We need a bare frame for a four-motor FPV drone, the long-range sort that flies 10 inch propellers. We're a small specialist maker and sell through dealers to people who build their own, about 500 frames a year. Crashes are normal. A builder must be able to change a broken arm with hand tools and leave the flight electronics in place, and dealers want as few kinds of spare as possible. Motors, boards, cameras and battery are the builder's, up to 2.5 kg in all.

Each motor pulls up to 35 N. Keep the frame under 400 g and, without propellers, inside a 420 x 360 x 80 mm case. The propellers must clear each other and the body by at least 8 mm. Fully loaded, it has to stand on its own feet on flat ground. It will land in damp grass. It must take 3115 motors (M3 on a 19 mm circle, 8 mm shaft relief), a board stack on 30.5 mm M3 centres up to 18 mm tall, and video transmitters on 20 mm M2 or 30.5 mm M3 centres. The FPV camera is a 20 mm cube with M2 side screws, one or two 8 mm apart a side, set by hand from 15 to 45 degrees up. There's also an action camera of up to 150 g on the usual two fingers (3 mm thick, 3.2 apart, M5 screw).

Power comes from a six-cell pack through an XT60 at 60 A, held by 20 mm straps. We also need places for an SMA video antenna and for a receiver of up to 20 x 12 mm with two 3 mm aerial tubes. On our side, we're a routing and machining shop. We have no carbon fibre sheet, and our printers don't run rubbery plastics.

# The design

**What the loads come to**

Four motors at 35 N give 140 N. Frame and payload weigh about 2.85 kg, so in a full-thrust climb everything on board feels 140 / 2.85 = 49 m/s², about 5 g. If the whole 2.5 kg sits on one deck, that deck feels 2.5 x 49 = 123 N. Standing, each foot carries 2.85 x 9.81 / 4 = 7 N. The 150 g action camera pulls with 0.15 x 49 = 7 N.

**Where the motors go**

Ten inches is 254 mm. I put the motors on a 420 mm diagonal, with the arms 41° from the cross axis. They then stand 317 mm apart across and 275.5 mm fore and aft, which leaves 21.5 mm between neighbouring propellers.

A square X at 45° looks simpler. But the body is long and narrow, and at 45° the propeller discs pass only about 2 mm from the tail's corners. At 41° that gap is about 10 mm in plan.

Folding arms would pack smaller, but the fixed frame already fits the case, and hinges would add mass and play.

**Arms that come out one at a time**

A one-piece X plate has the fewest joints, but one broken arm scraps it and the electronics must come off. I use four separate arms clamped between a bottom plate and a middle plate. One arm shape serves all four places, two of them turned over, so a dealer stocks one spare.

Each arm has two M3 screws, 57 and 35 mm out. Its root is forked round one of the board-stack screws. With the two screws out and the stack screw eased, the arm draws out lengthwise. All these screws enter from below into press nuts in the middle plate, so nobody needs to reach a nut under the boards. The roots butt on a 12 mm square key at the centre. The key is 8 mm thick and stands in a 1.1 mm pocket, so the plates close on the 7 mm arms and not on the key.

**Arm section and sheet**

With no carbon sheet in the shop, I choose phenolic laminate for the plates, deck, key and braces. It routes cleanly from stock sheet, and 500 sets a year need no tooling. Only the arms are routed from bought-in woven carbon sheet.

The arm leaves the plates 66 mm from the centre, so the lever to the motor is 144 mm. At 15 x 7 mm the stress is 35 x 144 / (15 x 7² / 6) = 41 MPa, against roughly 500 MPa for woven carbon along its fibres and 100 MPa for phenolic sheet. At the outer screw's hole 12.6 mm of width is left; even if the plates gave no help there, the stress would be 35 x 153 / (12.6 x 7² / 6) = 52 MPa. A 5 mm arm would see 102 MPa at that hole, which carbon would bear, but it would bend 2.7 times as far.

Stiffness decides the sheet. With about 7 GPa and a mean width of 14 mm, phenolic arms would let the motor rise 35 x 144³ / (3 x 7000 x 400) = 12 mm at full thrust, and a craft that its controller can't hold may come down on someone. Phenolic arms 11 mm thick would cut that to about a quarter, but would add some 70 g and break the mass limit. Woven carbon, at about 50 GPa along its fibres, brings it to 12 x 7 / 50 = 1.7 mm at the same 7 mm, so the arms are cut from it with the weave lengthwise. That costs more, needs dust extraction and adds about 15 g. The phenolic plates that clamp the arms give as well, by how much only a test will show.

**Electronics below, battery above**

A battery under the belly would need long legs. On top it can lie on a plain deck. Four 25 mm standoffs set the board bay. The M3 x 35 stack screws leave 21 mm of thread above their nuts, enough for an 18 mm stack and its nuts. The tail of the bottom plate carries the video transmitter and receiver under 35 mm of height.

The deck is 3 mm thick and 68 mm wide. Two windows, 24 mm wide, take 6 g out of it; without them the carbon arms could bring the frame to 400 g. Between standoffs 77 mm apart, 123 N at mid-span gives 123 x 77 / 4 = 2370 N mm, or 38 MPa even on the 42 mm that the windows and strap recesses leave. The narrow tail can't be reckoned as such a span, because its rear standoffs stand on the overhanging tail of the bottom plate, 2.5 mm thick. Four rubber pads, 2 mm thick, lift the battery over the 1.65 mm button heads at the deck's ends. The four screws in the middle are countersunk.

**Two cameras in one nose**

Two milled 7075 cheeks, 6 mm thick and 26 mm apart, join the middle plate to the deck and flank the FPV camera. A moulded TPU insert in each cheek takes up the 3 mm beside the camera. The camera hangs from its upper screw; the lower one runs in an arc slot whose ends stop it at 15° and 45°. Tightening both locks the tilt. Through the swing the cube clears the plate by 1.3 mm and the mount above by 0.7 mm.

The action camera's three-finger mount is printed in PA12. It is pressed on a 4.5 mm crossbar between the cheeks, and a jaw at its back grips the deck's front edge. An M5 screw and a captive nut squeeze the fingers. Both tilts are set by hand; the frame has no drives.

**Feet that also guard the arm tips**

At 2,000 a year, moulded TPU guards justify a tool. Each snaps over a barbed tongue beyond the motor and covers the tip. The heads of the two outer motor screws stand in its sole and keep it from sliding off, while all four motor screws bear on hard laminate. The 10 mm sole holds the lowest pieces, two side braces on the outer arm screws, 4.5 mm off the ground.

**Power and aerials at the tail**

The XT60 faces up behind the deck in a printed block. The block and the antenna holder grip the two 35 mm rear standoffs with slit sleeves, which spring even in nylon. Two 12 AWG leads run down from the plug, through clips between the standoffs, to the board bay, where the builder solders them. The antenna holder also takes the SMA socket and both aerial tubes. The receiver sits in a tray under a cable tie.

**Assembly and service**

1. Press the nuts into the middle plate and add the short standoffs.
2. Join the plates round the key with the stack screws, left slack.
3. Slide in the arms, fit their screws and the braces, and tighten the stack screws.
4. Add the receiver tray, rear standoffs, cheeks, bumper, antenna holder and plug block.
5. Screw on the deck, then fit the action camera mount, guards and pads.

To reach the boards, take out the eight deck screws and ease the crossbar's screws; the deck then swings up with the mount and draws out.

**Check against the brief**

- Thrust of 35 N a motor: strength met by calculation for the arm, 52 MPa at most; the clamped root is to be tested. A flex of 12 mm may upset the flight controller, so no frame may go out with phenolic arms. The carbon arms bend 1.7 mm by calculation, but must be tested too before any frame is released to fly, since the phenolic plates that clamp them also give.
- Payload of 2.5 kg: deck strength met by calculation between the four short standoffs, 38 MPa against about 100 MPa. It isn't shown for a battery that bears on the tail; how the deck and the bottom plate share that load must be worked out before release.
- Mass under 400 g: estimated at 356 to 394 g with the carbon arms and the windows in the deck, to be weighed.
- Case: met, 368 x 322 x 65 mm.
- Propeller clearance: met at rest, 21.5 mm to each other and about 10 mm in plan to the body. At full thrust the bending arms tilt the propellers inwards, so the gaps there are to be tested.
- Standing loaded: to be tested. Phenolic arms would sag about 2.5 mm, and a landing above about 1.8 times the weight would let the braces touch. By calculation the carbon arms sag 2.5 x 7 / 50 = 0.35 mm, which leaves 4.1 mm under the braces, but any give in the clamped roots adds to the sag.
- Arm change: met, two screws out and one eased; the motor is unbolted from the arm and can stay on its wires. One spare fits all four places.
- Stack height: met, with 21 mm of thread.
- FPV tilt: met at both ends. A camera with one screw a side hangs from the insert's middle hole; it clears the mount by 0.6 mm but has no end stops.
- Receiver of 20 x 12 mm: missed at full size. The tray's pocket is exactly 20 x 12 mm with 1 mm corner radii; it needs the 0.4 mm of play that the plug's pocket has, and relieved corners.
- Motor, board, video transmitter, camera, plug, strap and aerial interfaces: met, with the 3115's four-lobed foot. A motor with a closed round foot must be smaller, about 27 mm at most, to clear the guard.
- Action camera grip at 5 g: to be tested.
- Supply at 60 A: to be tested. The XT60 is sold as a 60 A plug, but some data sheets allow that only for short spells, and the leads heat too. Four motors at full thrust could draw some 190 A by estimate, so the builder must limit the controller.
- Damp grass: to be tested, since cut phenolic edges can take up water.
- Crashes: to be tested; no impact load has been worked out.
- Volume of 500: met with routing, machining and printing, and two small moulds. The shop has no carbon sheet, so the arms' sheet must be bought in, and routing it needs dust extraction.

design.py (build123d, millimetres) builds the pieces and their assembly, and ends with product, the parts list, where each made piece names the folder of its shop programs. Its other words: bodies: what moves as one, the first standing still; joins: how the copies of a body hold; joints: a tree, each at 0 in the pose drawn; holds_by: the pair that keeps a setting, or hand, or load; stops: copies that meet at the end of a range; cables: drawn only; order: each copy with the way it comes from, and how far; show: about six seconds of the product at work; comes_out: pulls right out; part_of: the larger machine; carries: the load of its use; yearly: how many are made in a year; spec: the ratings, loads, sizes and flows of such a product; tools: tool points with their payload. Part 1 of 2:

FILE: design.py
"""10 inch X frame for a long-range FPV quadcopter. The nose points to -y."""
import math

from build123d import *


# Materials
FLIGHT_LAMINATE = "woven 3K carbon fibre laminate"
LAMINATE = "phenolic laminate"
PRINTED = "PA12"
MOULDED, PAD_RUBBER = "TPU", "rubber EPDM"  # guards and camera inserts are 95 Shore A
CAGE_ALLOY = "aluminium 7075-T6"
POST_ALLOY = "aluminium 6061-T6"

# Holes
M2_CLEAR, M25_CLEAR, M3_CLEAR = 2.2, 2.7, 3.2
M25_PRINTED, M3_PRINTED, M5_PRINTED = 3, 3.5, 5.5
PRESS_NUT_HOLE, PRESS_NUT_SHANK_D, PRESS_NUT_SHANK_L, PRESS_NUT_D, PRESS_NUT_T = 4.2, 4.28, 1.5, 5.6, 1.5  # M3 broaching nut
SINK_D = 6.8  # countersink for ISO 10642 M3
LEAD_IN = 0.4
FIT = 0.1  # play at the faces where arms and key butt
GAP = 0.4  # between printed pieces and their neighbours
PRESS = 0.1  # interference where a printed piece is pressed on metal or laminate
RIB_W = 0.8  # crush ribs in printed bores

# Levels above the floor
ARM_T, MIDDLE_T, BOTTOM_T, DECK_T, BRACE_T, BAY_H = 7, 3, 2.5, 3, 3, 25  # stock sheets
ARM_Z = 10  # the guards' soles hold the braces 4.5 off the ground
BOTTOM_Z = ARM_Z - BOTTOM_T
BRACE_Z = BOTTOM_Z - BRACE_T
MIDDLE_Z = ARM_Z + ARM_T
BAY_Z = MIDDLE_Z + MIDDLE_T
DECK_Z = BAY_Z + BAY_H
DECK_TOP = DECK_Z + DECK_T

# Arms: u runs outward from the frame's centre, v across, away from the waist
DIAGONAL = 420
REACH = DIAGONAL / 2
ARM_ANGLE = 41  # from the cross axis
EAR_U, EAR_W = 66, 17  # end of the plates' clamping ears
SHANK_W, NECK_W, NECK_L = 15, 13, 17
ROOT_U, ROOT_V, BUTT_X, BUTT_Y = 37, 10, 14, 10  # root between the plates
OUTER_SCREW, INNER_SCREW = (57, 0), (35, -5)
FORK_W, ROUTED_R = 4, 1.8  # the root straddles a stack screw
PAD_W, PAD_WAIST, PAD_LOBE = 25, 21, 8
MOTOR_PCD, MOTOR_RELIEF = 19, 8  # 19 x 19 M3 pattern of a 3115 motor, measured across the centre, and the opening under its shaft
TONGUE_START, TONGUE_END, TONGUE_W, TONGUE_SHOULDER = 15, 25, 7, 13  # carries the guard
BARB, BARB_AT, BARB_RAMP = 0.6, 20, 1  # on each edge of the tongue
KEY_W, KEY_R, KEY_HOLE, KEY_T = 12, 2.5, 5, 8
KEY_POCKET = KEY_T - ARM_T + FIT  # its depth in the bottom plate: the plates close on the arms, never on the key

# Arm guards, from the motor's axis
GUARD_PLAN = [(-3, 10, 2.5), (0, 13, 3), (8.5, 13, 4), (31, 4.2, 2.5)]
GUARD_CAP_T, GUARD_PEAK, GUARD_MOUTH = 1.5, 13.5, 19  # the cap is set back 2 to clear the four-lobed foot of a 3115 motor, 32 across
GUARD_DRAFT, SOLE_DRAFT, CAP_CHAMFER = 1.5, 2, 0.6
FOOT_H, FOOT_TAPER = 3, 30  # the sole narrows to a foot
GUARD_GRIP, GUARD_CATCH = 0.1, 0.4  # a side: interference on the tongue, and how far the ribs close behind its barbs
SOLE_HOLLOW, SOLE_FLOOR = [(6.5, 1.6, 1), (12, 1.6, 1), (12.5, 7, 1.5), (27, 1.8, 1.2)], 2
HEEL_HOLLOW_AT, HEEL_HOLLOW_D = (1.1, 7.6), 2.6
GUARD_HEAD_D, GUARD_HEAD_DRAFT = 6.4, 0.5  # the heads of the outer motor screws pass through to the arm

# Body
STACK_PITCH = 30.5  # flight stack, M3
POST_D, POST_CHAMFER = 6, 0.3
TAP_DEPTH, DRILL_DEPTH, TAP_DRILLS = 7.5, 9, {2.5: 2.05, 3: 2.5}  # in the ends of the posts
POST_X, POST_YS = 16.5, (-34, 43)
TAIL_X, TAIL_Y = 13, 121
TAIL_POST_H = DECK_Z - ARM_Z
WAIST = (35, 17)
CROTCH = (26, 38)  # where an ear runs into nose or tail
NOSE_Y, NOSE_X, NOTCH_Y, NOTCH_XS = -111, 20.5, -106, (7, 11.5)
SHOULDER_X, SHOULDER_Y = 24.5, -77
MIDDLE_END, BOTTOM_START = (21, 49), (20, -41)
TAIL_PLAN = [(19.5, 54, 8), (19.5, 94, 3), (22.5, 98, 2), (22.5, 121, 3), (16, 127, 3)]
VTX_Y, VTX_PITCHES = 73, ((20, M2_CLEAR), (30.5, M3_CLEAR))  # video transmitter
ACCESS_D = 6.5
WINDOW_R = 3
BOTTOM_WINDOWS = [(-28, 18, 14), (34, 18, 26), (VTX_Y, 13, 34), (113, 16, 12)]  # y, width, length
MIDDLE_WINDOWS = [(-61, 26, 26), (-31, 18, 20), (32, 18, 22)]
BRACE_X, BRACE_W, BRACE_SPAN, BRACE_PAD = 47.5, 5.5, 48, 6

# Top deck and battery pads: the right half of the deck's outline, as x, y, corner radius
DECK_X, STRAP_X = 34, 33  # the edge, and the recesses for 20 mm battery straps
DECK_PLAN = [(20.5, -64.5, 4), (21.5, -51, 5), (DECK_X, -43, 3), (DECK_X, -35, 2), (STRAP_X, -33, 2), (STRAP_X, -11, 2),
             (DECK_X, -9, 2), (DECK_X, 15, 2), (STRAP_X, 17, 2), (STRAP_X, 39, 2), (DECK_X, 41, 2), (DECK_X, 55, 6),
             (21, 74, 12), (17.5, 125, 3)]
DECK_WINDOWS = [(-16, 24, 26), (20, 24, 34)]  # y, width, length
PAD_T = 2
LONG_PAD_X, LONG_PAD_W, LONG_PAD_Y, LONG_PAD_L, LONG_PAD_MITRE = 27, 8, 7, 90, 5
SHORT_PAD_X, SHORT_PAD_W, SHORT_PAD_Y, SHORT_PAD_L, SHORT_PAD_TURN = 14.5, 6, 94, 46, 2

# Camera cage: profiles are y, z from the point of the middle plate 1 in front of the camera's axis
CAGE_Y = -88
CHEEK_X, CHEEK_T, CHEEK_CHAMFER = 16, 6, 0.8
CAGE_INNER = 2 * CHEEK_X - CHEEK_T
# The FPV camera is a 20 mm cube with two M2 holes in each side, 4 above and 4 below its middle, or with one in the middle.
# It hangs from the upper screw, and through its whole tilt clears the plate by 1.3 and the action mount by 0.7
CAMERA_W, CAMERA_PIVOT, CAMERA_SCREW_PITCH = 20, (1, 18.5), 8
CAMERA_TILT, TILT_RANGE = 25, (15, 45)
MID_TILT, TILT_SWING = sum(TILT_RANGE) / 2, TILT_RANGE[1] - TILT_RANGE[0]
BAR_AT, BAR_D, SLEEVE_D = (2, 33), 4.5, 8.5
BUMPER_SCREW_Y, FOOT_SCREW_Y, TOP_SCREW_Y = -12.5, -5, 27.5
CHEEK_PLAN = [(-22, 0, 1), (-1, 0, 2), (31.5, 20, 2), (31.5, BAY_H, 1), (22, BAY_H, 6), (10, 30, 6), (1.5, 41, 4.5),
              (-5.5, 26, 12), (-22, 3.5, 4)]
CHEEK_CORNER, SEAT_R = 1.8, 4.5  # the seat lies this far round both camera screws, at any tilt
FRONT_WINDOW, REAR_WINDOW = [(-17.5, 4.5), (-6, 4.5), (-11.8, 12)], [(6.5, 7.8), (27, 20.5), (8.8, 26.6)]
# M3 holes that run out into the front window, the seat and the sloping back: start, direction, depth
CHEEK_TAPS = [((BUMPER_SCREW_Y, 0, CHEEK_T / 2), (0, 1, 0), 6.5), ((FOOT_SCREW_Y, 0, CHEEK_T / 2), (0, 1, 0), 9.5),
              ((TOP_SCREW_Y, BAY_H, CHEEK_T / 2), (0, -1, 0), 9)]
INSERT_FLANGE_R, INSERT_HUB_L, INSERT_SQUEEZE, INSERT_DRAFT = 6, 5, 0.15, 1  # squeeze: a side, in the seat
INSERT_FLANGE_T = (CAGE_INNER - CAMERA_W) / 2
CAMERA_SCREW_GRIP, CAMERA_SCREW_HOLE, CAMERA_COLLAR_D = 3.5, 1.9, 5  # M2, snug so that the screws aren't lost
BUMPER_RIM, BUMPER_RIM_H, BUMPER_FLOOR, BUMPER_END, BUMPER_CHAMFER = 2, 2.5, 4, -94, 0.6

# Action camera mount: it takes the two GoPro fingers, 3 thick, 3.2 apart and 15 across
FINGER_T, FINGER_GAP, FINGER_R = 2.9, 3.3, 7.5
FINGER_X, FINGER_AT, FINGER_FOOT = -1.5, (14, 37.5), 9
FINGER_SPAN = 3 * FINGER_T + 2 * FINGER_GAP
CLAMP_L, CLAMP_PITCH = 22, 0.8  # M5 clamp screw
CLAMP_OUT = 25 * 360  # 25 turns draw it clear of both gaps
NUT_AF, NUT_T, NUT_PRESS = 8, 4.7, 0.2  # ISO 4032 M5, pressed into a closed hexagon in the boss
BOSS_D, BOSS_L = 13.5, 5.5
JAW_T, JAW_L = 2.5, 4  # lips over and under the deck's front edge
JAW_RIB_L, JAW_RIB_RAMP = 1.2, 1.8  # the lips clear the deck, but for a crush rib in the middle of each

# Tail: y, z from the underside of the deck between the rear standoffs
TAIL_SLEEVE_D = 10
SLEEVE_BORE, SLEEVE_SLIT = POST_D - 0.2, 1  # slit down the front, each sleeve springs on its standoff
PLUG_SLEEVE_H, ANTENNA_SLEEVE_H = 10, 14
BLOCK_W, BLOCK_L, BLOCK_TOP, BLOCK_BOTTOM, BLOCK_CORNER = 31, 12, 12, -6, 3
BLOCK_Y = DECK_PLAN[-1][1] - TAIL_Y + GAP + BLOCK_L / 2
XT60_W, XT60_L, XT60_PITCH, XT60_PIN_D = 16, 8.2, 7.2, 3.5  # XT60 panel plug
XT60_SHROUD, XT60_FLANGE_W, XT60_FLANGE_T, XT60_SCREW_PITCH, XT60_BACK, XT60_CUP = 6.5, 26, 3, 21, 8, 4  # flange and cups
PLUG_SEAT_Z, PLUG_HEAD_Z, PLUG_HEAD_D = 6, 10.5, 5.2
NECK_Y = BLOCK_Y + BLOCK_L / 2 + GAP
TAIL_NECK_W, TAIL_NECK_L, TAIL_NECK_TOP, TAIL_NECK_BOTTOM, STRUT_T = 26, 6, 10, 0, 3
LEG_Y, KNEE_Y, STRUT_BELLY, STRUT_TIP = 3.5, 8, (22, -15), (28, 0)
TUBE_X, TUBE_BOSS_H = 10, 1.5
TUBE_D, TUBE_CRUSH, TUBE_DEPTH, AERIAL_WAY = 3, 0.2, 7.5, 2  # ribbed sockets grip the receiver's 3 mm aerial tubes
HUMP_W, HUMP_H = 10, 2
CUP_W, CUP_L, CUP_H, CUP_WALL, CUP_TILT = 24, 19, 8, 2, 25
SMA_HOLE = 6.5  # SMA bulkhead socket
RECEIVER_Y, RECEIVER_ROOM, RECEIVER_WALL, RECEIVER_H = 101, (20, 12), 2, 7.5
RECEIVER_SCREW_X, RECEIVER_EAR_D, RECEIVER_PILOT = 18.5, 6, 1.7
TIE_W, TIE_T = 3.2, 1.5  # way for a 2.5 mm cable tie round the receiver
LEAD_D, LEAD_BEND, LEAD_END_Y = 4, 12, 24  # 12 AWG silicone wire
LEAD_Z = PLUG_SEAT_Z - XT60_BACK - XT60_CUP - LEAD_BEND
CLIP_Y, CLIP_T, CLIP_H, CLIP_MOUTH = -3, 2, 10, 3.2  # a web between the antenna holder's sleeves holds the leads


def on_arm(u, v, angle=ARM_ANGLE):
    """A point of the right rear arm in the frame's plan."""
    c, s = math.cos(math.radians(angle)), math.sin(math.radians(angle))
    return u * c - v * s, u * s + v * c


def in_arm(x, y):
    """A point of the frame's plan along and across the right rear arm."""
    return on_arm(x, y, -ARM_ANGLE)


def pair(x, y):
    return [(x, y), (-x, y)]


def four(x, y):
    return pair(x, y) + pair(x, -y)


def both_sides(half):
    """A whole outline from its right half."""
    return half + [(-x, y, r) for x, y, r in reversed(half)]


def both_edges(half):
    """A whole outline from its half on the +y side."""
    return [(x, -y, r) for x, y, r in half] + half[::-1]


def outline(corners, plane=Plane.XY):
    """A sketch through corners given as x, y, radius."""
    with BuildSketch(plane) as sketch:
        Polygon(*[c[:2] for c in corners], align=None)
        for x, y, r in corners:
            if r:
                fillet(sketch.vertices().sort_by_distance((x, y, 0))[0], r)
    return sketch.sketch


def ribbed_bore(d, crush, plane):
    """A sketch of a bore that clears a rod of diameter d, but for three ribs that close on it by crush."""
    with BuildSketch(plane) as sketch:
        Circle((d + GAP) / 2)
        with PolarLocations(d / 2, 3, 90):
            Rectangle(d / 2, RIB_W, mode=Mode.SUBTRACT)
        Circle((d - crush) / 2)
    return sketch.sketch


def round_camera_screws(r, plane):
    """A sketch that reaches r beyond the camera's pivot screw, at the origin, and beyond the swing of its lower screw."""
    x, y = on_arm(CAMERA_SCREW_PITCH, 0, TILT_SWING / 2 - 90)
    with BuildSketch(plane) as sketch:
        Polygon((0, 0), (-x, y), (x, y), align=None)
        offset(amount=r)
    return sketch.sketch


OUTER_SCREWS, INNER_SCREWS = four(*on_arm(*OUTER_SCREW)), four(*on_arm(*INNER_SCREW))
STACK_SCREWS = four(STACK_PITCH / 2, STACK_PITCH / 2)
PRESS_NUTS = OUTER_SCREWS + INNER_SCREWS + STACK_SCREWS
POSTS = [p for y in POST_YS for p in pair(POST_X, y)]
TAIL_POSTS = pair(TAIL_X, TAIL_Y)
CHEEK_FEET, CHEEK_TOPS = pair(CHEEK_X, CAGE_Y + FOOT_SCREW_Y), pair(CHEEK_X, CAGE_Y + TOP_SCREW_Y)
BUMPER_SCREWS, RECEIVER_SCREWS = pair(CHEEK_X, CAGE_Y + BUMPER_SCREW_Y), pair(RECEIVER_SCREW_X, RECEIVER_Y)

REAR_EAR = [(*WAIST, 3), (*on_arm(EAR_U, -EAR_W / 2), 2), (*on_arm(EAR_U, EAR_W / 2), 2), (*CROTCH, 6)]
EARS = [(x, -y, r) for x, y, r in reversed(REAR_EAR)] + REAR_EAR
LONG_PAD_PLAN = both_edges([(-LONG_PAD_W / 2, LONG_PAD_L / 2 - LONG_PAD_MITRE, 1), (LONG_PAD_W / 2, LONG_PAD_L / 2, 1)])
SHORT_PAD_PLAN = both_edges([(-SHORT_PAD_W / 2, SHORT_PAD_L / 2, 1), (SHORT_PAD_W / 2, SHORT_PAD_L / 2, 1)])


def nose_plan(grow=0.0):
    """The right half of the notched nose, grown outward by a rim."""
    slant = grow * math.tan(math.radians(22.5))
    return [(NOTCH_XS[0] - slant, NOTCH_Y - grow, max(3 - grow, 0.5)), (NOTCH_XS[1] - slant, NOSE_Y - grow, 2 + grow),
            (NOSE_X + grow, NOSE_Y - grow, 3 + grow)]


def make_arm():
    """One shape for all four arms; two are turned over. With its two screws out and the stack screw eased from below, an arm draws out lengthwise."""
    key, neck, (stack_u, stack_v) = KEY_W / 2 + FIT, TONGUE_W / 2 - BARB, in_arm(*STACK_SCREWS[0])
    root = [(*in_arm(FIT, BUTT_Y), 0), (*in_arm(FIT, key), 0.5), (*in_arm(key, key), 0),
            (*in_arm(key, FIT), 0.5), (*in_arm(BUTT_X, FIT), 0), (ROOT_U, -ROOT_V, 20)]
    limb = [(EAR_U, SHANK_W / 2, 0), (REACH - NECK_L, NECK_W / 2, 12), (REACH - PAD_LOBE, PAD_W / 2, 4),
            (REACH, PAD_WAIST / 2, 10), (REACH + PAD_LOBE, PAD_W / 2, 4), (REACH + TONGUE_START, TONGUE_SHOULDER / 2, 0)]
    tongue = [(TONGUE_START, neck, ROUTED_R), (BARB_AT - BARB_RAMP, neck, ROUTED_R), (BARB_AT, TONGUE_W / 2, 0), (TONGUE_END, TONGUE_W / 2, 2)]
    with BuildPart() as arm:
        extrude(outline(root + both_edges(limb + [(REACH + u, v, r) for u, v, r in tongue])), ARM_T, dir=(0, 0, 1))
        with BuildSketch(), Locations((stack_u / 2, stack_v)):
            RectangleRounded(stack_u + FORK_W, FORK_W, ROUTED_R)
        extrude(amount=ARM_T, mode=Mode.SUBTRACT)
        with Locations(OUTER_SCREW, INNER_SCREW):
            Hole(M3_CLEAR / 2)
        with Locations((REACH, 0)):
            Hole(MOTOR_RELIEF / 2)
            with PolarLocations(MOTOR_PCD / 2, 4, 45):
                Hole(M3_CLEAR / 2)
    return arm.part


def make_centre_key():
    """Stands in a pocket of the bottom plate and locates the four arm roots, which bear on it in a crash"""
    with BuildPart() as key:
        with BuildSketch():
            RectangleRounded(KEY_W, KEY_W, KEY_R)
        extrude(amount=KEY_T)
        Hole(KEY_HOLE / 2)
    return key.part


def make_bottom_plate():
    with BuildPart() as plate:
        extrude(outline(both_sides([(*BOTTOM_START, 3)] + EARS + TAIL_PLAN)), BOTTOM_T, dir=(0, 0, 1))
        with BuildSketch():
            for y, width, length in BOTTOM_WINDOWS:
                with Locations((0, y)):
                    RectangleRounded(width, length, WINDOW_R)
        extrude(amount=BOTTOM_T, mode=Mode.SUBTRACT)
        with BuildSketch(Plane.XY.offset(BOTTOM_T)):
            RectangleRounded(KEY_W + FIT, KEY_W + FIT, KEY_R)
        extrude(amount=-KEY_POCKET, mode=Mode.SUBTRACT)
        with Locations(*OUTER_SCREWS, *INNER_SCREWS, *STACK_SCREWS, *TAIL_POSTS):
            Hole(M3_CLEAR / 2)
        with Locations(*POSTS):  # a driver reaches the standoffs' lower screws
            Hole(ACCESS_D / 2)
        with Locations(*RECEIVER_SCREWS):
            Hole(M25_CLEAR / 2)
        for pitch, d in VTX_PITCHES:
            with Locations((0, VTX_Y)), GridLocations(pitch, pitch, 2, 2):
                Hole(d / 2)
    return plate.part


def make_middle_plate():
    step = SHOULDER_X - NOSE_X
    shoulder = [(NOSE_X, SHOULDER_Y - step, 3), (SHOULDER_X, SHOULDER_Y, 3)]
    with BuildPart() as plate:
        extrude(outline(both_sides(nose_plan() + shoulder + EARS + [(*MIDDLE_END, 4)])), MIDDLE_T, dir=(0, 0, 1))
        with BuildSketch():
            for y, width, length in MIDDLE_WINDOWS:
                with Locations((0, y)):
                    RectangleRounded(width, length, WINDOW_R)
        extrude(amount=MIDDLE_T, mode=Mode.SUBTRACT)
        with Locations(*PRESS_NUTS):
            Hole(PRESS_NUT_HOLE / 2)
        with Locations(*POSTS, *CHEEK_FEET, *BUMPER_SCREWS):
            Hole(M3_CLEAR / 2)
    return plate.part


def make_top_deck():
    with BuildPart() as deck:
        extrude(outline(both_sides(DECK_PLAN)), DECK_T, dir=(0, 0, 1))
        with BuildSketch():
            for y, width, length in DECK_WINDOWS:
                with Locations((0, y)):
                    RectangleRounded(width, length, WINDOW_R)
        extrude(amount=DECK_T, mode=Mode.SUBTRACT)
        with Locations(*CHEEK_TOPS, *TAIL_POSTS):
            Hole(M3_CLEAR / 2)
        with Locations(*[(x, y, DECK_T) for x, y in POSTS]):  # flush under the battery
            CounterSinkHole(M3_CLEAR / 2, SINK_D / 2, counter_sink_angle=90)
    return deck.part


def make_side_brace():
    """Ties a front arm to a rear arm. Built with its countersinks up."""
    (u, _), (x, y) = OUTER_SCREW, OUTER_SCREWS[0]
    half = [(BRACE_X, BRACE_SPAN / 2, 3), (*on_arm(u - BRACE_PAD, BRACE_PAD), 3),
            (*on_arm(u + BRACE_PAD, BRACE_PAD), 3), (BRACE_X + BRACE_W, y - 2, 5)]
    with BuildPart() as brace:
        extrude(outline(both_edges(half)), BRACE_T, dir=(0, 0, 1))
        with Locations((x, y, BRACE_T), (x, -y, BRACE_T)):
            CounterSinkHole(M3_CLEAR / 2, SINK_D / 2, counter_sink_angle=90)
    return brace.part


def make_cage_cheek():
    """Lies flat: x is the frame's y, and y its z. The same piece stands left and right."""
    seat = Plane(CAMERA_PIVOT).rotated((0, 0, -MID_TILT))
    with BuildPart() as cheek:
        extrude(outline(CHEEK_PLAN), CHEEK_T, dir=(0, 0, 1))
        chamfer(cheek.edges().group_by(Axis.Z)[0] + cheek.edges().group_by(Axis.Z)[-1], CHEEK_CHAMFER)
        for window in (FRONT_WINDOW, REAR_WINDOW):
            extrude(outline([(x, y, CHEEK_CORNER) for x, y in window]), CHEEK_T, dir=(0, 0, 1), mode=Mode.SUBTRACT)
        extrude(round_camera_screws(SEAT_R, seat), CHEEK_T, dir=(0, 0, 1), mode=Mode.SUBTRACT)
        chamfer(cheek.edges(Select.LAST).filter_by(Plane.XY), LEAD_IN)
        with Locations(BAR_AT):
            Hole(M25_CLEAR / 2)
        for at, along, depth in CHEEK_TAPS:
            with BuildSketch(Plane(at, z_dir=along)):
                Circle(3 / 2)
            extrude(amount=depth, mode=Mode.SUBTRACT)
    return cheek.part


def tapped_post(d, length, thread):
    """A round post, tapped at both ends."""
    with BuildPart() as post:
        Cylinder(d / 2, length, align=(Align.CENTER, Align.CENTER, Align.MIN))
        chamfer(post.edges().filter_by(GeomType.CIRCLE), POST_CHAMFER)
        for z, way in ((0, 1), (length, -1)):
            with BuildSketch(Plane.XZ):
                Polygon((0, z), (thread / 2, z), (thread / 2, z + way * TAP_DEPTH), (TAP_DRILLS[thread] / 2, z + way * TAP_DEPTH),
                        (TAP_DRILLS[thread] / 2, z + way * DRILL_DEPTH), (0, z + way * (DRILL_DEPTH + 0.3 * TAP_DRILLS[thread])), align=None)
            revolve(axis=Axis.Z, mode=Mode.SUBTRACT)
    return post.part


def make_standoff():
    return tapped_post(POST_D, BAY_H, 3)


def make_tail_standoff():
    return tapped_post(POST_D, TAIL_POST_H, 3)


def make_crossbar():
    return tapped_post(BAR_D, CAGE_INNER, 2.5)


def make_camera_insert():
    """Soft side plate that sits fast in a cheek, left or right; z = 0 is the face against the camera.
    The camera swings on the upper screw; the lower one runs in the arc, whose ends stop it. Tightened, both lock the tilt."""
    top = INSERT_FLANGE_T + INSERT_HUB_L
    with BuildPart() as insert:
        extrude(round_camera_screws(INSERT_FLANGE_R, Plane.XY.offset(INSERT_FLANGE_T)), -INSERT_FLANGE_T, taper=INSERT_DRAFT)
        extrude(round_camera_screws(SEAT_R + INSERT_SQUEEZE, Plane.XY.offset(INSERT_FLANGE_T)), INSERT_HUB_L)
        chamfer(insert.edges().group_by(Axis.Z)[-1], LEAD_IN)
        extrude(round_camera_screws(CAMERA_COLLAR_D / 2 + GAP, Plane.XY.offset(top)), CAMERA_SCREW_GRIP - top, taper=INSERT_DRAFT, mode=Mode.SUBTRACT)
        with BuildSketch():
            with BuildLine(mode=Mode.PRIVATE) as swing:
                CenterArc((0, 0), CAMERA_SCREW_PITCH, -90 - TILT_SWING / 2, TILT_SWING)
            SlotArc(swing.edge(), CAMERA_SCREW_HOLE)
        extrude(amount=top, mode=Mode.SUBTRACT)
        with Locations((0, 0), (0, -CAMERA_SCREW_PITCH / 2)):  # the middle hole is for cameras with one screw a side
            Hole(CAMERA_SCREW_HOLE / 2)
    return insert.part


def make_action_mount():
    """Pressed on the crossbar in front; behind, its jaw grips the deck's edge, so that no screw of the frame bears on it.
    With the crossbar's screws eased, the unscrewed deck swings up with it and draws out."""
    (y, z), (bar_y, bar_z) = FINGER_AT, BAR_AT
    width, edge, deck_top = CAGE_INNER - 2 * GAP, DECK_PLAN[0][1] - CAGE_Y - GAP, BAY_H + DECK_T
    left, right = FINGER_X - FINGER_SPAN / 2, FINGER_X + FINGER_SPAN / 2
    heel, toe, knee = edge - JAW_T, edge + GAP + JAW_L, y - FINGER_R / 2
    with BuildPart() as mount:
        with BuildSketch(Plane.YZ):
            with Locations(BAR_AT):
                Circle(SLEEVE_D / 2)
            Polygon((bar_y - 1, bar_z - SLEEVE_D / 2 + GAP), (knee, BAY_H), (heel - JAW_T, BAY_H), (heel, BAY_H - JAW_T), (toe, BAY_H - JAW_T),
                    (toe, deck_top + JAW_T), (heel, deck_top + JAW_T), (heel - JAW_T, deck_top), (knee, deck_top), BAR_AT, align=None)
        extrude(amount=width / 2, both=True)
        for k in range(3):
            with BuildSketch(Plane.YZ.offset(left + k * (FINGER_T + FINGER_GAP))):
                with Locations(FINGER_AT):
                    Circle(FINGER_R)
                Polygon((y - FINGER_FOOT, deck_top), (y + FINGER_FOOT, deck_top), (y + FINGER_R - 0.1, z + 1), (y - FINGER_R + 0.1, z + 1), align=None)
            extrude(amount=FINGER_T)
        with Locations(Plane((right, y, z), z_dir=(1, 0, 0))):
            Cone(FINGER_R, BOSS_D / 2, BOSS_L, align=(Align.CENTER, Align.CENTER, Align.MIN))
        with BuildSketch(Plane.YZ.offset(right)), Locations(FINGER_AT):  # the screw draws the nut against the third finger
            RegularPolygon((NUT_AF - NUT_PRESS) / 2, 6, major_radius=False)
        extrude(amount=BOSS_L, mode=Mode.SUBTRACT)
        chamfer(mount.edges(Select.LAST).group_by(Axis.X)[-1], LEAD_IN)
        with BuildSketch(Plane.YZ):
            with Locations(FINGER_AT):
                Circle(M5_PRINTED / 2)
            with Locations((edge, BAY_H + DECK_T / 2)):
                half, lip = (DECK_T + GAP) / 2, toe - edge
                Polygon((0, -half), (lip - 1, -half), (lip, -half - LEAD_IN), (lip, half + LEAD_IN), (lip - 1, half), (0, half), align=None)
        extrude(amount=CHEEK_X, both=True, mode=Mode.SUBTRACT)
        with BuildSketch(Plane.YZ.shift_origin((0, toe, BAY_H + DECK_T / 2))):
            crest, back = (DECK_T - PRESS) / 2, -JAW_RIB_RAMP - JAW_RIB_L
            Polygon((back - LEAD_IN, half), (back, crest), (-JAW_RIB_RAMP, crest), (0, half + FIT), (0, half + LEAD_IN), (back, half + LEAD_IN), align=None)
            mirror(about=Plane.XZ)
        extrude(amount=RIB_W / 2, both=True)
        ends = [Plane((s * width / 2, *BAR_AT), x_dir=(0, -s, 0), z_dir=(-s, 0, 0)) for s in (1, -1)]
        extrude(ribbed_bore(BAR_D, PRESS, ends[0]), width, mode=Mode.SUBTRACT)
        with Locations(*ends):
            Cone(BAR_D / 2 + 2 * LEAD_IN, BAR_D / 2 - LEAD_IN, 3 * LEAD_IN, align=(Align.CENTER, Align.CENTER, Align.MIN), mode=Mode.SUBTRACT)
    return mount.part


def make_nose_bumper():
    """A shoe round the nose of the middle plate, on two screws of its own; z = 0 is the plate's underside."""
    def plan(grow, end):
        return outline(both_sides(nose_plan(grow) + [(NOSE_X + grow, end, 1)]))
    with BuildPart() as bumper:
        extrude(plan(BUMPER_RIM + GAP, BUMPER_END), BUMPER_RIM_H, dir=(0, 0, 1))
        extrude(plan(BUMPER_RIM + GAP, BUMPER_END), BUMPER_FLOOR, dir=(0, 0, -1))
        chamfer(bumper.edges().group_by(Axis.Z)[0], BUMPER_CHAMFER)
        chamfer(bumper.edges().group_by(Axis.Z)[-1], BUMPER_CHAMFER)
        extrude(plan(GAP, CAGE_Y), MIDDLE_T, dir=(0, 0, 1), mode=Mode.SUBTRACT)
        with Locations(*BUMPER_SCREWS):
            Hole(M3_PRINTED / 2)
        with Locations(*CHEEK_FEET):  # the heads of the cage screws bear on the plate
            Hole(ACCESS_D / 2)
    return bumper.part


def guard_mouth():
    """The plan of what lies open above the guard's sole, up to the peak of its cap."""
    side = PAD_W / 2 + 2
    corners = [(-side, -side, 0), (GUARD_MOUTH, -side, 0), (GUARD_PEAK, 0, 2), (GUARD_MOUTH, side, 0), (-side, side, 0)]
    return outline(corners, Plane.XY.offset(ARM_Z))


def guard_pocket():
    """The plan of the room for the pad's shoulders and the tongue; a rib each side closes behind the barb, and the tongue's end is the stop."""
    head, back = TONGUE_W / 2 - GUARD_GRIP, TONGUE_START + FIT
    rib = TONGUE_W / 2 - GUARD_CATCH
    half = [(PAD_LOBE, PAD_W / 2 + GAP, 0), (back, TONGUE_SHOULDER / 2 + GAP, 0), (back, rib + 2, 0), (back + 2, rib, 0),
            (BARB_AT - BARB_RAMP, rib, 0), (BARB_AT, head, 0), (TONGUE_END + FIT, head, 0)]
    return outline(both_edges(half), Plane.XY.offset(ARM_Z))


def make_arm_guard():
    """Pointed cap and landing foot; the origin is on the floor under the motor's axis.
    All four motor screws bear on the arm; the heads of the outer two stand in the sole and keep the guard from sliding off."""
    plan = outline(both_edges(GUARD_PLAN), Plane.XY.offset(ARM_Z))
    with BuildPart() as guard:
        extrude(plan, ARM_T + GUARD_CAP_T, dir=(0, 0, 1), taper=GUARD_DRAFT)
        chamfer(guard.edges().group_by(Axis.Z)[-1], CAP_CHAMFER)
        extrude(plan, FOOT_H - ARM_Z, taper=SOLE_DRAFT)
        extrude(guard.faces().sort_by(Axis.Z)[0], FOOT_H, taper=FOOT_TAPER)
        extrude(guard_mouth(), ARM_T + GUARD_CAP_T, dir=(0, 0, 1), mode=Mode.SUBTRACT)
        extrude(guard_pocket(), ARM_T, dir=(0, 0, 1), mode=Mode.SUBTRACT)
        with BuildSketch():  # open behind, so that the guard slides on past the motor's shaft
            SlotCenterPoint((-MOTOR_RELIEF / 2, 0), (0, 0), MOTOR_RELIEF + 2 * GAP)
        extrude(amount=ARM_Z, taper=GUARD_DRAFT, mode=Mode.SUBTRACT)
        with BuildSketch(), PolarLocations(MOTOR_PCD / 2, 2, -45, 180):
            Circle(GUARD_HEAD_D / 2)
        extrude(amount=ARM_Z, taper=GUARD_HEAD_DRAFT, mode=Mode.SUBTRACT)
        extrude(outline(both_edges(SOLE_HOLLOW)), ARM_Z - SOLE_FLOOR, dir=(0, 0, 1), taper=GUARD_DRAFT, mode=Mode.SUBTRACT)
        with BuildSketch(), Locations((HEEL_HOLLOW_AT[0], 0)), GridLocations(0, 2 * HEEL_HOLLOW_AT[1], 1, 2):
            Circle(HEEL_HOLLOW_D / 2)
        extrude(amount=ARM_Z - SOLE_FLOOR, taper=GUARD_DRAFT, mode=Mode.SUBTRACT)
    return guard.part


def tail_sleeves(top, height):
    """Two sleeves, solid as yet, for the rear standoffs."""
    with BuildPart() as sleeves:
        with Locations(*[(x, 0, top) for x in (TAIL_X, -TAIL_X)]):
            Cylinder(TAIL_SLEEVE_D / 2, height, align=(Align.CENTER, Align.CENTER, Align.MAX))
    return sleeves.part


def sleeve_bores(top, height):
    """What is taken out of the two sleeves: a tight bore with a lead-in at each end, and the slit that lets it spring."""
    r = SLEEVE_BORE / 2
    with BuildPart() as bore:
        with BuildSketch(Plane.XZ):
            Polygon((0, 0), (0, -height), (r + LEAD_IN, -height), (r, LEAD_IN - height), (r, -LEAD_IN), (r + LEAD_IN, 0), align=None)
        revolve(axis=Axis.Z)
        Box(SLEEVE_SLIT, TAIL_SLEEVE_D, height, align=(Align.CENTER, Align.MAX, Align.MAX))
    return [Pos(x, 0, top) * bore.part for x in (TAIL_X, -TAIL_X)]


def make_plug_mount():
    """Shut in between the antenna holder and the deck. The XT60 goes in from below and is drawn up against the roof of its pocket."""
    front, back = BLOCK_Y - BLOCK_L / 2, BLOCK_Y + BLOCK_L / 2
    plan = [(BLOCK_W / 2, front, 1), (BLOCK_W / 2, back - BLOCK_CORNER, 1), (BLOCK_W / 2 - BLOCK_CORNER, back, 1)]
    with BuildPart() as mount:
        extrude(outline(both_sides(plan), Plane.XY.offset(BLOCK_BOTTOM)), BLOCK_TOP - BLOCK_BOTTOM, dir=(0, 0, 1))
        chamfer(mount.edges().group_by(Axis.Z)[-1], 0.5)
        add(tail_sleeves(0, PLUG_SLEEVE_H))
        with Locations(*pair(TAIL_X - 1, 0)):
            Box(POST_D, front + 1.5, PLUG_SLEEVE_H, align=(Align.CENTER, Align.MIN, Align.MAX))
        add(sleeve_bores(0, PLUG_SLEEVE_H), mode=Mode.SUBTRACT)
        with BuildSketch(Plane.XY.offset(PLUG_SEAT_Z)), Locations((0, BLOCK_Y)):
            RectangleRounded(XT60_W + GAP, XT60_L + GAP, 2)
        extrude(amount=BLOCK_TOP, mode=Mode.SUBTRACT)
        with BuildSketch(Plane.XY.offset(PLUG_SEAT_Z)), Locations((0, BLOCK_Y)):
            SlotOverall(XT60_FLANGE_W + GAP, XT60_L + GAP)
        extrude(amount=BLOCK_BOTTOM - PLUG_SEAT_Z, mode=Mode.SUBTRACT)
        with BuildSketch(Plane.XY.offset(PLUG_HEAD_Z)), Locations((0, BLOCK_Y)):
            SlotCenterToCenter(XT60_SCREW_PITCH, PLUG_HEAD_D)
        extrude(amount=BLOCK_TOP, mode=Mode.SUBTRACT)
        with Locations((0, BLOCK_Y, BLOCK_TOP)), GridLocations(XT60_SCREW_PITCH, 0, 2, 1):
            Hole(M25_PRINTED / 2, BLOCK_TOP - PLUG_SEAT_Z)
    return mount.part


def make_antenna_holder():
    """Stands on the bottom plate behind the rear standoffs. Two struts carry a cup that leans back, with a hole for the video antenna's socket."""
    low, back = -PLUG_SLEEVE_H - ANTENNA_SLEEVE_H, NECK_Y + TAIL_NECK_L
    cup = Plane((0, back, TAIL_NECK_TOP)).rotated((-CUP_TILT, 0, 0))
    strut = [(0, low, 0), (LEG_Y, low, 0), (LEG_Y, -TAIL_POST_H, 0), (LEG_Y + STRUT_T, -TAIL_POST_H, 0), (KNEE_Y, low, 6),
             (*STRUT_BELLY, 8), (*STRUT_TIP, 0), (back, TAIL_NECK_TOP - 4, 0), (NECK_Y, TAIL_NECK_TOP - 4, 0), (NECK_Y, BLOCK_BOTTOM - 1, 0),
             (KNEE_Y, -PLUG_SLEEVE_H - GAP, 0), (0, -PLUG_SLEEVE_H - GAP, 0)]
    with BuildPart() as holder:
        add(tail_sleeves(-PLUG_SLEEVE_H, ANTENNA_SLEEVE_H))
        for x in (CUP_W / 2 - STRUT_T, -CUP_W / 2):
            extrude(outline(strut, Plane.YZ.offset(x)), STRUT_T, dir=(1, 0, 0))
        with Locations((0, NECK_Y, TAIL_NECK_BOTTOM)):
            Box(TAIL_NECK_W, TAIL_NECK_L, TAIL_NECK_TOP - TAIL_NECK_BOTTOM, align=(Align.CENTER, Align.MIN, Align.MIN))
        with BuildSketch(Plane.XZ.offset(-back)), Locations((0, TAIL_NECK_TOP)):
            RectangleRounded(HUMP_W, 2 * HUMP_H, HUMP_H - 0.2)
        extrude(amount=TAIL_NECK_L)
        tubes = [(x, NECK_Y + TAIL_NECK_L / 2, TAIL_NECK_TOP + TUBE_BOSS_H) for x in (TUBE_X, -TUBE_X)]
        with Locations(*tubes):
            Cylinder(TAIL_NECK_L / 2 - GAP, TUBE_BOSS_H, align=(Align.CENTER, Align.CENTER, Align.MAX))
        with BuildSketch(cup), Locations((0, CUP_L / 2)):
            RectangleRounded(CUP_W, CUP_L, CUP_WALL)
        extrude(amount=-CUP_H)
        with BuildSketch(cup), Locations((0, CUP_L / 2)):
            RectangleRounded(CUP_W - 2 * CUP_WALL, CUP_L - 2 * CUP_WALL, 1)
        extrude(amount=CUP_WALL - CUP_H, mode=Mode.SUBTRACT)
        with BuildSketch(cup), Locations((0, CUP_L / 2)):
            Circle(SMA_HOLE / 2)
        extrude(amount=-CUP_H, mode=Mode.SUBTRACT)
        for at in tubes:
            extrude(ribbed_bore(TUBE_D, TUBE_CRUSH, Plane(at)), -TUBE_DEPTH, mode=Mode.SUBTRACT)
        with Locations(*tubes):
            Cone(TUBE_D / 2 - LEAD_IN, TUBE_D / 2 + LEAD_IN, 2 * LEAD_IN, align=(Align.CENTER, Align.CENTER, Align.MAX), mode=Mode.SUBTRACT)
        for x, y, z in tubes:  # each aerial comes up into its tube from between the struts
            with BuildSketch(Plane((x, y, z - TUBE_DEPTH + 1), z_dir=(-x, 0, -TUBE_X))):
                Circle(AERIAL_WAY / 2)
            extrude(amount=TUBE_X, mode=Mode.SUBTRACT)
        with BuildSketch(Plane.XZ.offset(-CLIP_Y)):
            with Locations((0, low)):
                Rectangle(2 * TAIL_X - POST_D / 2, CLIP_H, align=(Align.CENTER, Align.MIN))
            with Locations(*pair(XT60_PITCH / 2, LEAD_Z)):
                Circle(LEAD_D / 2, mode=Mode.SUBTRACT)
                Rectangle(CLIP_MOUTH, CLIP_H, align=(Align.CENTER, Align.MIN), mode=Mode.SUBTRACT)
        extrude(amount=CLIP_T / 2, both=True)
        add(sleeve_bores(-PLUG_SLEEVE_H, ANTENNA_SLEEVE_H), mode=Mode.SUBTRACT)
    return holder.part


def make_receiver_holder():
    """A tray for the radio receiver on the tail of the bottom plate; a cable tie runs under its floor and over the receiver"""
    width, length = RECEIVER_ROOM
    with BuildPart() as holder:
        with BuildSketch():
            RectangleRounded(width + 2 * RECEIVER_WALL, length + 2 * RECEIVER_WALL, 3)
            SlotCenterToCenter(2 * RECEIVER_SCREW_X, RECEIVER_EAR_D)
        extrude(amount=RECEIVER_H)
        chamfer(holder.edges().group_by(Axis.Z)[-1], LEAD_IN)
        with BuildSketch(Plane.XY.offset(TIE_T + RECEIVER_WALL / 2)):
            RectangleRounded(width, length, 1)
            Rectangle(width / 3, length + 2 * RECEIVER_WALL)  # ways for its wires and aerial
        extrude(amount=RECEIVER_H, mode=Mode.SUBTRACT)
        Box(TIE_W, length + 2 * RECEIVER_WALL, TIE_T, align=(Align.CENTER, Align.CENTER, Align.MIN), mode=Mode.SUBTRACT)
        with Locations(*pair(RECEIVER_SCREW_X, 0)):
            Hole(RECEIVER_PILOT / 2)
    return holder.part


def make_long_pad():
    with BuildPart() as pad:
        extrude(outline(LONG_PAD_PLAN), PAD_T, dir=(0, 0, 1))
    return pad.part


def make_short_pad():
    with BuildPart() as pad:
        extrude(outline(SHORT_PAD_PLAN), PAD_T, dir=(0, 0, 1))
    return pad.part


# Bought parts

def socket_screw(d, length, head, top, key, domed=False):
    """head: the head's outline as r, z, from the shank upward; key: the socket across flats."""
    tip = 0.12 * d
    with BuildPart() as screw:
        with BuildSketch(Plane.XZ):
            with BuildLine():
                Polyline((0, top), (0, -length), (d / 2 - tip, -length), (d / 2, tip - length), *head[:-1])
                RadiusArc(head[-2], head[-1], -d) if domed else Line(head[-2], head[-1])
                Line(head[-1], (0, top))
            make_face()
        revolve(axis=Axis.Z)
        with BuildSketch(Plane.XY.offset(top)):
            RegularPolygon(key / 2, 6, major_radius=False)
        extrude(amount=-0.35 * d, mode=Mode.SUBTRACT)
    return screw.part


def button_screw(d, length):
    """ISO 7380"""
    head_d, head_h, key = {2.5: (4.7, 1.4, 1.5), 3: (5.7, 1.65, 2), 5: (9.5, 2.75, 3)}[d]
    return socket_screw(d, length, [(d / 2, 0), (head_d / 2, 0), (head_d / 2, d / 12), (0.62 * key, head_h)], head_h, key, True)


def flanged_screw(length):
    """ISO 7380-2 M3; its collar spreads the load on a printed piece."""
    return socket_screw(3, length, [(1.5, 0), (3.45, 0), (3.45, 0.7), (2.6, 0.7), (1.25, 1.65)], 1.65, 2, True)


def make_camera_screw():
    """M2 x 6 with a collar, which spreads its load on the soft insert."""
    return socket_screw(2, 6, [(1, 0), (CAMERA_COLLAR_D / 2, 0), (CAMERA_COLLAR_D / 2, 0.5), (1.75, 0.5), (0.95, 1.3)], 1.3, 1.3, True)


def countersunk_screw(length):
    """ISO 10642 M3"""
    return socket_screw(3, length, [(1.5, -1.86), (3.36, 0)], 0, 2)


def make_tapping_screw():
    """Pan head, 2.2 x 9.5"""
    with BuildPart() as screw:
        with BuildSketch(Plane.XZ):
            Polygon((0, -9.5), (0.2, -9.5), (1.1, -7.7), (1.1, 0), (2.1, 0), (2.1, 1), (1.4, 1.8), (0, 1.8), align=None)
        revolve(axis=Axis.Z)
        with BuildSketch(Plane.XY.offset(1.8)):
            Rectangle(2, 0.5)
            Rectangle(0.5, 2)
        extrude(amount=-1, mode=Mode.SUBTRACT)
    return screw.part


def make_clamp_nut():
    """ISO 4032 M5"""
    with BuildPart() as nut:
        with BuildSketch():
            RegularPolygon(NUT_AF / 2, 6, major_radius=False)
        extrude(amount=NUT_T)
        Hole(5 / 2)
    return nut.part


def make_press_nut():
    """M3 broaching nut for laminate. Its knurl, 4.7 over the teeth, cuts its own seat and is drawn plain"""
    with BuildPart() as nut:
        Cylinder(PRESS_NUT_D / 2, PRESS_NUT_T, align=(Align.CENTER, Align.CENTER, Align.MIN))
        Cylinder(PRESS_NUT_SHANK_D / 2, PRESS_NUT_SHANK_L, align=(Align.CENTER, Align.CENTER, Align.MAX))
        Hole(3 / 2)
    return nut.part


def make_plug_housing():
    """XT60 panel plug; z = 0 is the face of its flange."""
    with BuildPart() as plug:
        with BuildSketch():
            RectangleRounded(XT60_W, XT60_L, 2)
        extrude(amount=XT60_SHROUD)
        with BuildSketch():
            RectangleRounded(XT60_W, XT60_L, 2)
        extrude(amount=-XT60_BACK)
        with BuildSketch():
            SlotOverall(XT60_FLANGE_W, XT60_L)
        extrude(amount=-XT60_FLANGE_T)
        x, y = XT60_W / 2 - 1, XT60_L / 2 - 1  # two cut corners key the battery's plug
        extrude(outline(both_edges([(-x, y, 1), (x - 2, y, 0), (x, y - 2, 0)])), XT60_SHROUD, dir=(0, 0, 1), mode=Mode.SUBTRACT)
        with GridLocations(XT60_PITCH, 0, 2, 1):
            Hole(XT60_PIN_D / 2)
        with GridLocations(XT60_SCREW_PITCH, 0, 2, 1):
            Hole(2.5 / 2)
    return plug.part


def make_plug_contact():
    """A pin of the XT60, with its solder cup below."""
    with BuildPart() as pin:
        with Locations((0, 0, -XT60_BACK - XT60_CUP)):
            Cylinder(XT60_PIN_D / 2, XT60_BACK + XT60_CUP + XT60_SHROUD - 0.5, align=(Align.CENTER, Align.CENTER, Align.MIN))
        fillet(pin.edges().sort_by(Axis.Z)[-1], 1)
    return pin.part


# Places
UPSIDE_DOWN = (180, 0, 0)
CAGE = Location((0, CAGE_Y, BAY_Z))
TAIL = Location((0, TAIL_Y, DECK_Z))
PLUG_AT = (0, TAIL_Y + BLOCK_Y, DECK_Z + PLUG_SEAT_Z)
PIVOT_AT = (0, CAGE_Y + CAMERA_PIVOT[0], BAY_Z + CAMERA_PIVOT[1])
CLAMP_AT = (FINGER_X - FINGER_SPAN / 2, CAGE_Y + FINGER_AT[0], BAY_Z + FINGER_AT[1])
ARM_HEADINGS = (ARM_ANGLE, 180 - ARM_ANGLE, -ARM_ANGLE, 180 + ARM_ANGLE)
ARM_TURNED_OVER = (False, True, True, False)


def across(x, y, z, side):
    """A place whose z axis points to the right (side 1) or to the left (side -1), with y up."""
    return Location(Plane((x, y, z), x_dir=(0, side, 0), z_dir=(side, 0, 0)))


def arm_place(heading, turned_over):
    place = Location((0, 0, ARM_Z), (0, 0, heading))
    return place * Location((0, 0, ARM_T), UPSIDE_DOWN) if turned_over else place


def camera_side(side, tilt):
    """A side of the FPV camera at that tilt, with the origin on its pivot screw."""
    return across(side * CAMERA_W / 2, *PIVOT_AT[1:], side) * Rot(0, 0, -side * tilt)

if __name__ == "__main__":
    arm, guard, brace, cheek = make_arm(), make_arm_guard(), make_side_brace(), make_cage_cheek()
    standoff, tail_standoff, long_pad, short_pad = make_standoff(), make_tail_standoff(), make_long_pad(), make_short_pad()
    insert, press_nut, contact, tapping = make_camera_insert(), make_press_nut(), make_plug_contact(), make_tapping_screw()
    m3x8, m3x16, m3x35 = (button_screw(3, length) for length in (8, 16, 35))
    m25x8, m25x12, m2x6 = button_screw(2.5, 8), button_screw(2.5, 12), make_camera_screw()
    sunk8, sunk18, flanged12 = countersunk_screw(8), countersunk_screw(18), flanged_screw(12)
    assembly = Compound(children=[
        Location((0, 0, BOTTOM_Z)) * make_bottom_plate(),  # Bottom plate-1
        Location((0, 0, ARM_Z - KEY_POCKET)) * make_centre_key(),  # Centre key-1
        *[arm_place(h, over) * arm for h, over in zip(ARM_HEADINGS, ARM_TURNED_OVER)],  # Arm
        Location((0, 0, MIDDLE_Z)) * make_middle_plate(),  # Middle plate-1
        *[Rot(0, 0, turn) * Location((0, 0, BOTTOM_Z), UPSIDE_DOWN) * brace for turn in (0, 180)],  # Side brace
        *[Rot(0, 0, h) * Location((REACH, 0, 0)) * guard for h in ARM_HEADINGS],  # Arm guard
        *[Location((x, y, BAY_Z)) * standoff for x, y in POSTS],  # Standoff
        *[Location((x, y, ARM_Z)) * tail_standoff for x, y in TAIL_POSTS],  # Tail standoff
        Location((0, 0, DECK_Z)) * make_top_deck(),  # Top deck-1
        *[Location((s * LONG_PAD_X, LONG_PAD_Y, DECK_TOP), (0, 0, 90 - s * 90)) * long_pad for s in (1, -1)],  # Long pad
        *[Location((s * SHORT_PAD_X, SHORT_PAD_Y, DECK_TOP), (0, 0, s * SHORT_PAD_TURN)) * short_pad for s in (1, -1)],  # Short pad
        *[across(s * CHEEK_X - CHEEK_T / 2, CAGE_Y, BAY_Z, 1) * cheek for s in (1, -1)],  # Cage cheek
        *[camera_side(s, MID_TILT) * insert for s in (1, -1)],  # Camera insert
        CAGE * across(-CAGE_INNER / 2, *BAR_AT, 1) * make_crossbar(),  # Crossbar-1
        CAGE * make_action_mount(),  # Action mount-1
        Location((0, 0, MIDDLE_Z)) * make_nose_bumper(),  # Nose bumper-1
        TAIL * make_plug_mount(),  # Plug mount-1
        TAIL * make_antenna_holder(),  # Antenna holder-1
        Location((0, RECEIVER_Y, ARM_Z)) * make_receiver_holder(),  # Receiver holder-1
        Location(PLUG_AT) * make_plug_housing(),  # Plug housing-1
        *[Location(PLUG_AT) * Pos(s * XT60_PITCH / 2, 0, 0) * contact for s in (1, -1)],  # Plug contact
        *[Location((x, y, BAY_Z)) * press_nut for x, y in PRESS_NUTS],  # Press nut
        *[Location((x, y, BRACE_Z), UPSIDE_DOWN) * sunk18 for x, y in OUTER_SCREWS],  # Brace screw
        *[Location((x, y, BOTTOM_Z), UPSIDE_DOWN) * m3x16 for x, y in INNER_SCREWS],  # Arm screw
        *[Location((x, y, BOTTOM_Z), UPSIDE_DOWN) * m3x35 for x, y in STACK_SCREWS],  # Stack screw
        *[Location((x, y, MIDDLE_Z), UPSIDE_DOWN) * m3x8 for x, y in POSTS],  # Standoff screw
        *[Location((x, y, BOTTOM_Z), UPSIDE_DOWN) * m3x8 for x, y in TAIL_POSTS],  # Standoff screw
        *[Location((x, y, DECK_TOP)) * m3x8 for x, y in TAIL_POSTS],  # Standoff screw
        *[Location((x, y, DECK_TOP)) * sunk8 for x, y in POSTS],  # Deck screw
        *[Location((x, y, MIDDLE_Z), UPSIDE_DOWN) * m3x8 for x, y in CHEEK_FEET],  # Cage screw
        *[Location((x, y, DECK_TOP)) * m3x8 for x, y in CHEEK_TOPS],  # Cage screw
        *[Location((x, y, MIDDLE_Z - BUMPER_FLOOR), UPSIDE_DOWN) * flanged12 for x, y in BUMPER_SCREWS],  # Bumper screw
        *[CAGE * across(s * (CHEEK_X + CHEEK_T / 2), *BAR_AT, s) * m25x12 for s in (1, -1)],  # Crossbar screw
        *[camera_side(s, CAMERA_TILT) * Pos(0, -down, CAMERA_SCREW_GRIP) * m2x6 for s in (1, -1) for down in (0, CAMERA_SCREW_PITCH)],  # Camera screw
        *[TAIL * Pos(x, y, PLUG_HEAD_Z) * m25x8 for x, y in pair(XT60_SCREW_PITCH / 2, BLOCK_Y)],  # Plug screw
        *[Location((x, y, BOTTOM_Z), UPSIDE_DOWN) * tapping for x, y in RECEIVER_SCREWS],  # Receiver screw
        across(*CLAMP_AT, -1) * button_screw(5, CLAMP_L),  # Clamp screw-1
        across(CLAMP_AT[0] + FINGER_SPAN, *CLAMP_AT[1:], 1) * make_clamp_nut(),  # Clamp nut-1
    ])


def copies(name, count, first=1):
    return [f"{name}-{k}" for k in range(first, first + count)]


def made(folder, material, finish, **more):
    return {"folder": folder, "material": material, "finish": finish, **more}


def thread(d, pitch, start, end, male=False):
    return {"male": male, "d": d, "pitch": pitch, "from": list(start), "to": list(end)}


def steel(name, **more):
    return {"bought": name, "finish": "blackened steel", **more}


def flanged(name, d, pitch, length, grams, **more):
    return steel(f"flanged button screw M{d} x {length}, {name}", material="bolt steel 23MnB4", grams=grams,
                 threads=[thread(d, pitch, (0, 0, 0), (0, 0, -length), male=True)], **more)


UP, DOWN, RIGHT, LEFT, AHEAD = [0, 0, 1], [0, 0, -1], [1, 0, 0], [-1, 0, 0], [0, -1, 0]
CARBON, BLACK, ANODISED = "#262628 plastic", "#121212 plastic", "black anodised"
XT60 = "XT60 panel plug, male, 60 A, M2.5 flange"
INSERTS = (("right", 1, "Camera insert-1", "Cage cheek-1", copies("Camera screw", 2)),
           ("left", -1, "Camera insert-2", "Cage cheek-2", copies("Camera screw", 2, 3)))


def put(names, way, travel):
    return {"put": [names] if isinstance(names, str) else names, "from": list(way), "travel": travel}


def lead(side, colour):
    """From a solder cup of the XT60 down, through its clip and over the video transmitter's place to the speed controller's."""
    x, (_, y, z), level = side * XT60_PITCH / 2, PLUG_AT, DECK_Z + LEAD_Z
    return {"d": LEAD_D, "finish": f"{colour} rubber", "through": [
        ["frame", [x, y, z - XT60_BACK - XT60_CUP], DOWN], ["frame", [x, y - LEAD_BEND, level], AHEAD], ["frame", [x, LEAD_END_Y, level], AHEAD]]}


product = {
    "name": "10 inch FPV quadcopter X frame",
    "yearly": 500,
    "part_of": "FPV quadcopter",
    "pieces": {
        "Arm": made("arm", FLIGHT_LAMINATE, CARBON),  # routed with the weave along its length
        "Centre key": made("centre_key", LAMINATE, CARBON),
        "Bottom plate": made("bottom_plate", LAMINATE, CARBON),
        "Middle plate": made("middle_plate", LAMINATE, CARBON),
        "Top deck": made("top_deck", LAMINATE, CARBON),
        "Side brace": made("side_brace", LAMINATE, CARBON),
        "Cage cheek": made("cage_cheek", CAGE_ALLOY, "aluminium"),
        "Crossbar": made("crossbar", POST_ALLOY, ANODISED),
        "Standoff": made("standoff", POST_ALLOY, ANODISED),
        "Tail standoff": made("tail_standoff", POST_ALLOY, ANODISED),
        "Camera insert": made("camera_insert", MOULDED, BLACK),
        "Action mount": made("action_mount", PRINTED, BLACK),
        "Nose bumper": made("nose_bumper", PRINTED, BLACK),
        "Arm guard": made("arm_guard", MOULDED, BLACK),
        "Plug mount": made("plug_mount", PRINTED, BLACK),
        "Antenna holder": made("antenna_holder", PRINTED, BLACK),
        "Receiver holder": made("receiver_holder", PRINTED, BLACK),
        "Long pad": made("long_pad", PAD_RUBBER, "black rubber"),
        "Short pad": made("short_pad", PAD_RUBBER, "black rubber"),
        "Plug housing": {"bought": XT60, "finish": "#ffcc00 plastic", "material": "PA6", "grams": 2.5,
                         "threads": [thread(2.5, 0.45, (x, 0, 0), (x, 0, -XT60_FLANGE_T)) for x, _ in pair(XT60_SCREW_PITCH / 2, 0)]},
        "Plug contact": {"bought": XT60, "finish": "gold", "material": "brass C360", "grams": 1.2},
        "Press nut": steel("knurled broaching nut M3", material="free-cutting steel 11SMnPb30", grams=0.3,
                           threads=[thread(3, 0.5, (0, 0, PRESS_NUT_T), (0, 0, -PRESS_NUT_SHANK_L))]),
        # Screws that end in a press nut, post, cheek, plug or camera carry a threadlocker patch, which is not drawn
        "Brace screw": steel("ISO10642 M3x18"),
        "Arm screw": steel("ISO7380 M3x16"),
        "Stack screw": steel("ISO7380 M3x35"),
        "Standoff screw": steel("ISO7380 M3x8"),
        "Deck screw": steel("ISO10642 M3x8"),
        "Cage screw": steel("ISO7380 M3x8"),
        "Bumper screw": flanged("ISO 7380-2", 3, 0.5, 12, 0.9),
        "Crossbar screw": steel("ISO7380 M2.5x12"),
        "Camera screw": flanged(f"collar {CAMERA_COLLAR_D}", 2, 0.4, 6, 0.25, hosted=True),  # they go into the FPV camera's tapped sides
        "Plug screw": steel("ISO7380 M2.5x8"),
        "Receiver screw": steel("TAPPING 2.2x9.5"),
        "Clamp screw": steel(f"ISO7380 M5x{CLAMP_L}"),
        "Clamp nut": steel("ISO4032 M5"),
    },
    "bodies": {
        "frame": ["Bottom plate-1"],
        **{f"{side} camera screws": screws for side, _, _, _, screws in INSERTS},
        "clamp screw": ["Clamp screw-1"],
    },
    "joins": [
        *[[nut, "Middle plate-1", "press"] for nut in copies("Press nut", len(PRESS_NUTS))],
        *[[f"Arm guard-{k}", f"Arm-{k}", "snap"] for k in range(1, 5)],
        # The pads are cut from self-adhesive sheet
        *[[pad, "Top deck-1", "glue"] for pad in copies("Long pad", 2) + copies("Short pad", 2)],
        *[[insert, cheek, "press"] for _, _, insert, cheek, _ in INSERTS],
        ["Clamp nut-1", "Action mount-1", "press"],
        ["Crossbar-1", "Action mount-1", "press"],
        *[[holder, post, "press"] for holder in ("Plug mount-1", "Antenna holder-1") for post in copies("Tail standoff", 2)],
    ],
    "joints": [
        *[{"name": f"camera tilt {side}", "type": "hinge", "on": "frame", "moves": f"{side} camera screws", "at": [s * CAGE_INNER / 2, *PIVOT_AT[1:]],
           "axis": LEFT, "range": [a - CAMERA_TILT for a in TILT_RANGE], "holds_by": [screws[1], insert]}
          for side, s, insert, _, screws in INSERTS],
        # The action camera's own tilt, 0 to 45 degrees, is about this screw; the camera is the builder's
        {"name": "action camera clamp", "type": "screw", "on": "frame", "moves": "clamp screw", "at": list(CLAMP_AT), "axis": LEFT,
         "pitch": CLAMP_PITCH, "range": [0, CLAMP_OUT], "comes_out": True},
    ],
    "stops": [{"joint": f"camera tilt {side}", "at": a - CAMERA_TILT, "between": [screws[1], insert]}
              for side, _, insert, _, screws in INSERTS for a in TILT_RANGE],
    "tools": [{"on": "Top deck-1", "at": [0, 0, DECK_TOP + PAD_T], "payload_kg": 2.5}],
    "carries": [{"on": copies("Long pad", 2), "newtons": 25}],
    # Supply: a 6S pack of 22.2 V plugs into the XT60; two 12 AWG leads carry about 25 A in a hover, 60 A in a climb, to the stack bay.
    # The frame is sold without battery, motors, speed controller, flight controller, camera or receiver.
    # Such craft have no fuse or switch: the plug is the switch. The leads end free, for the builder to solder
    "cables": [lead(1, "black"), lead(-1, "red")],
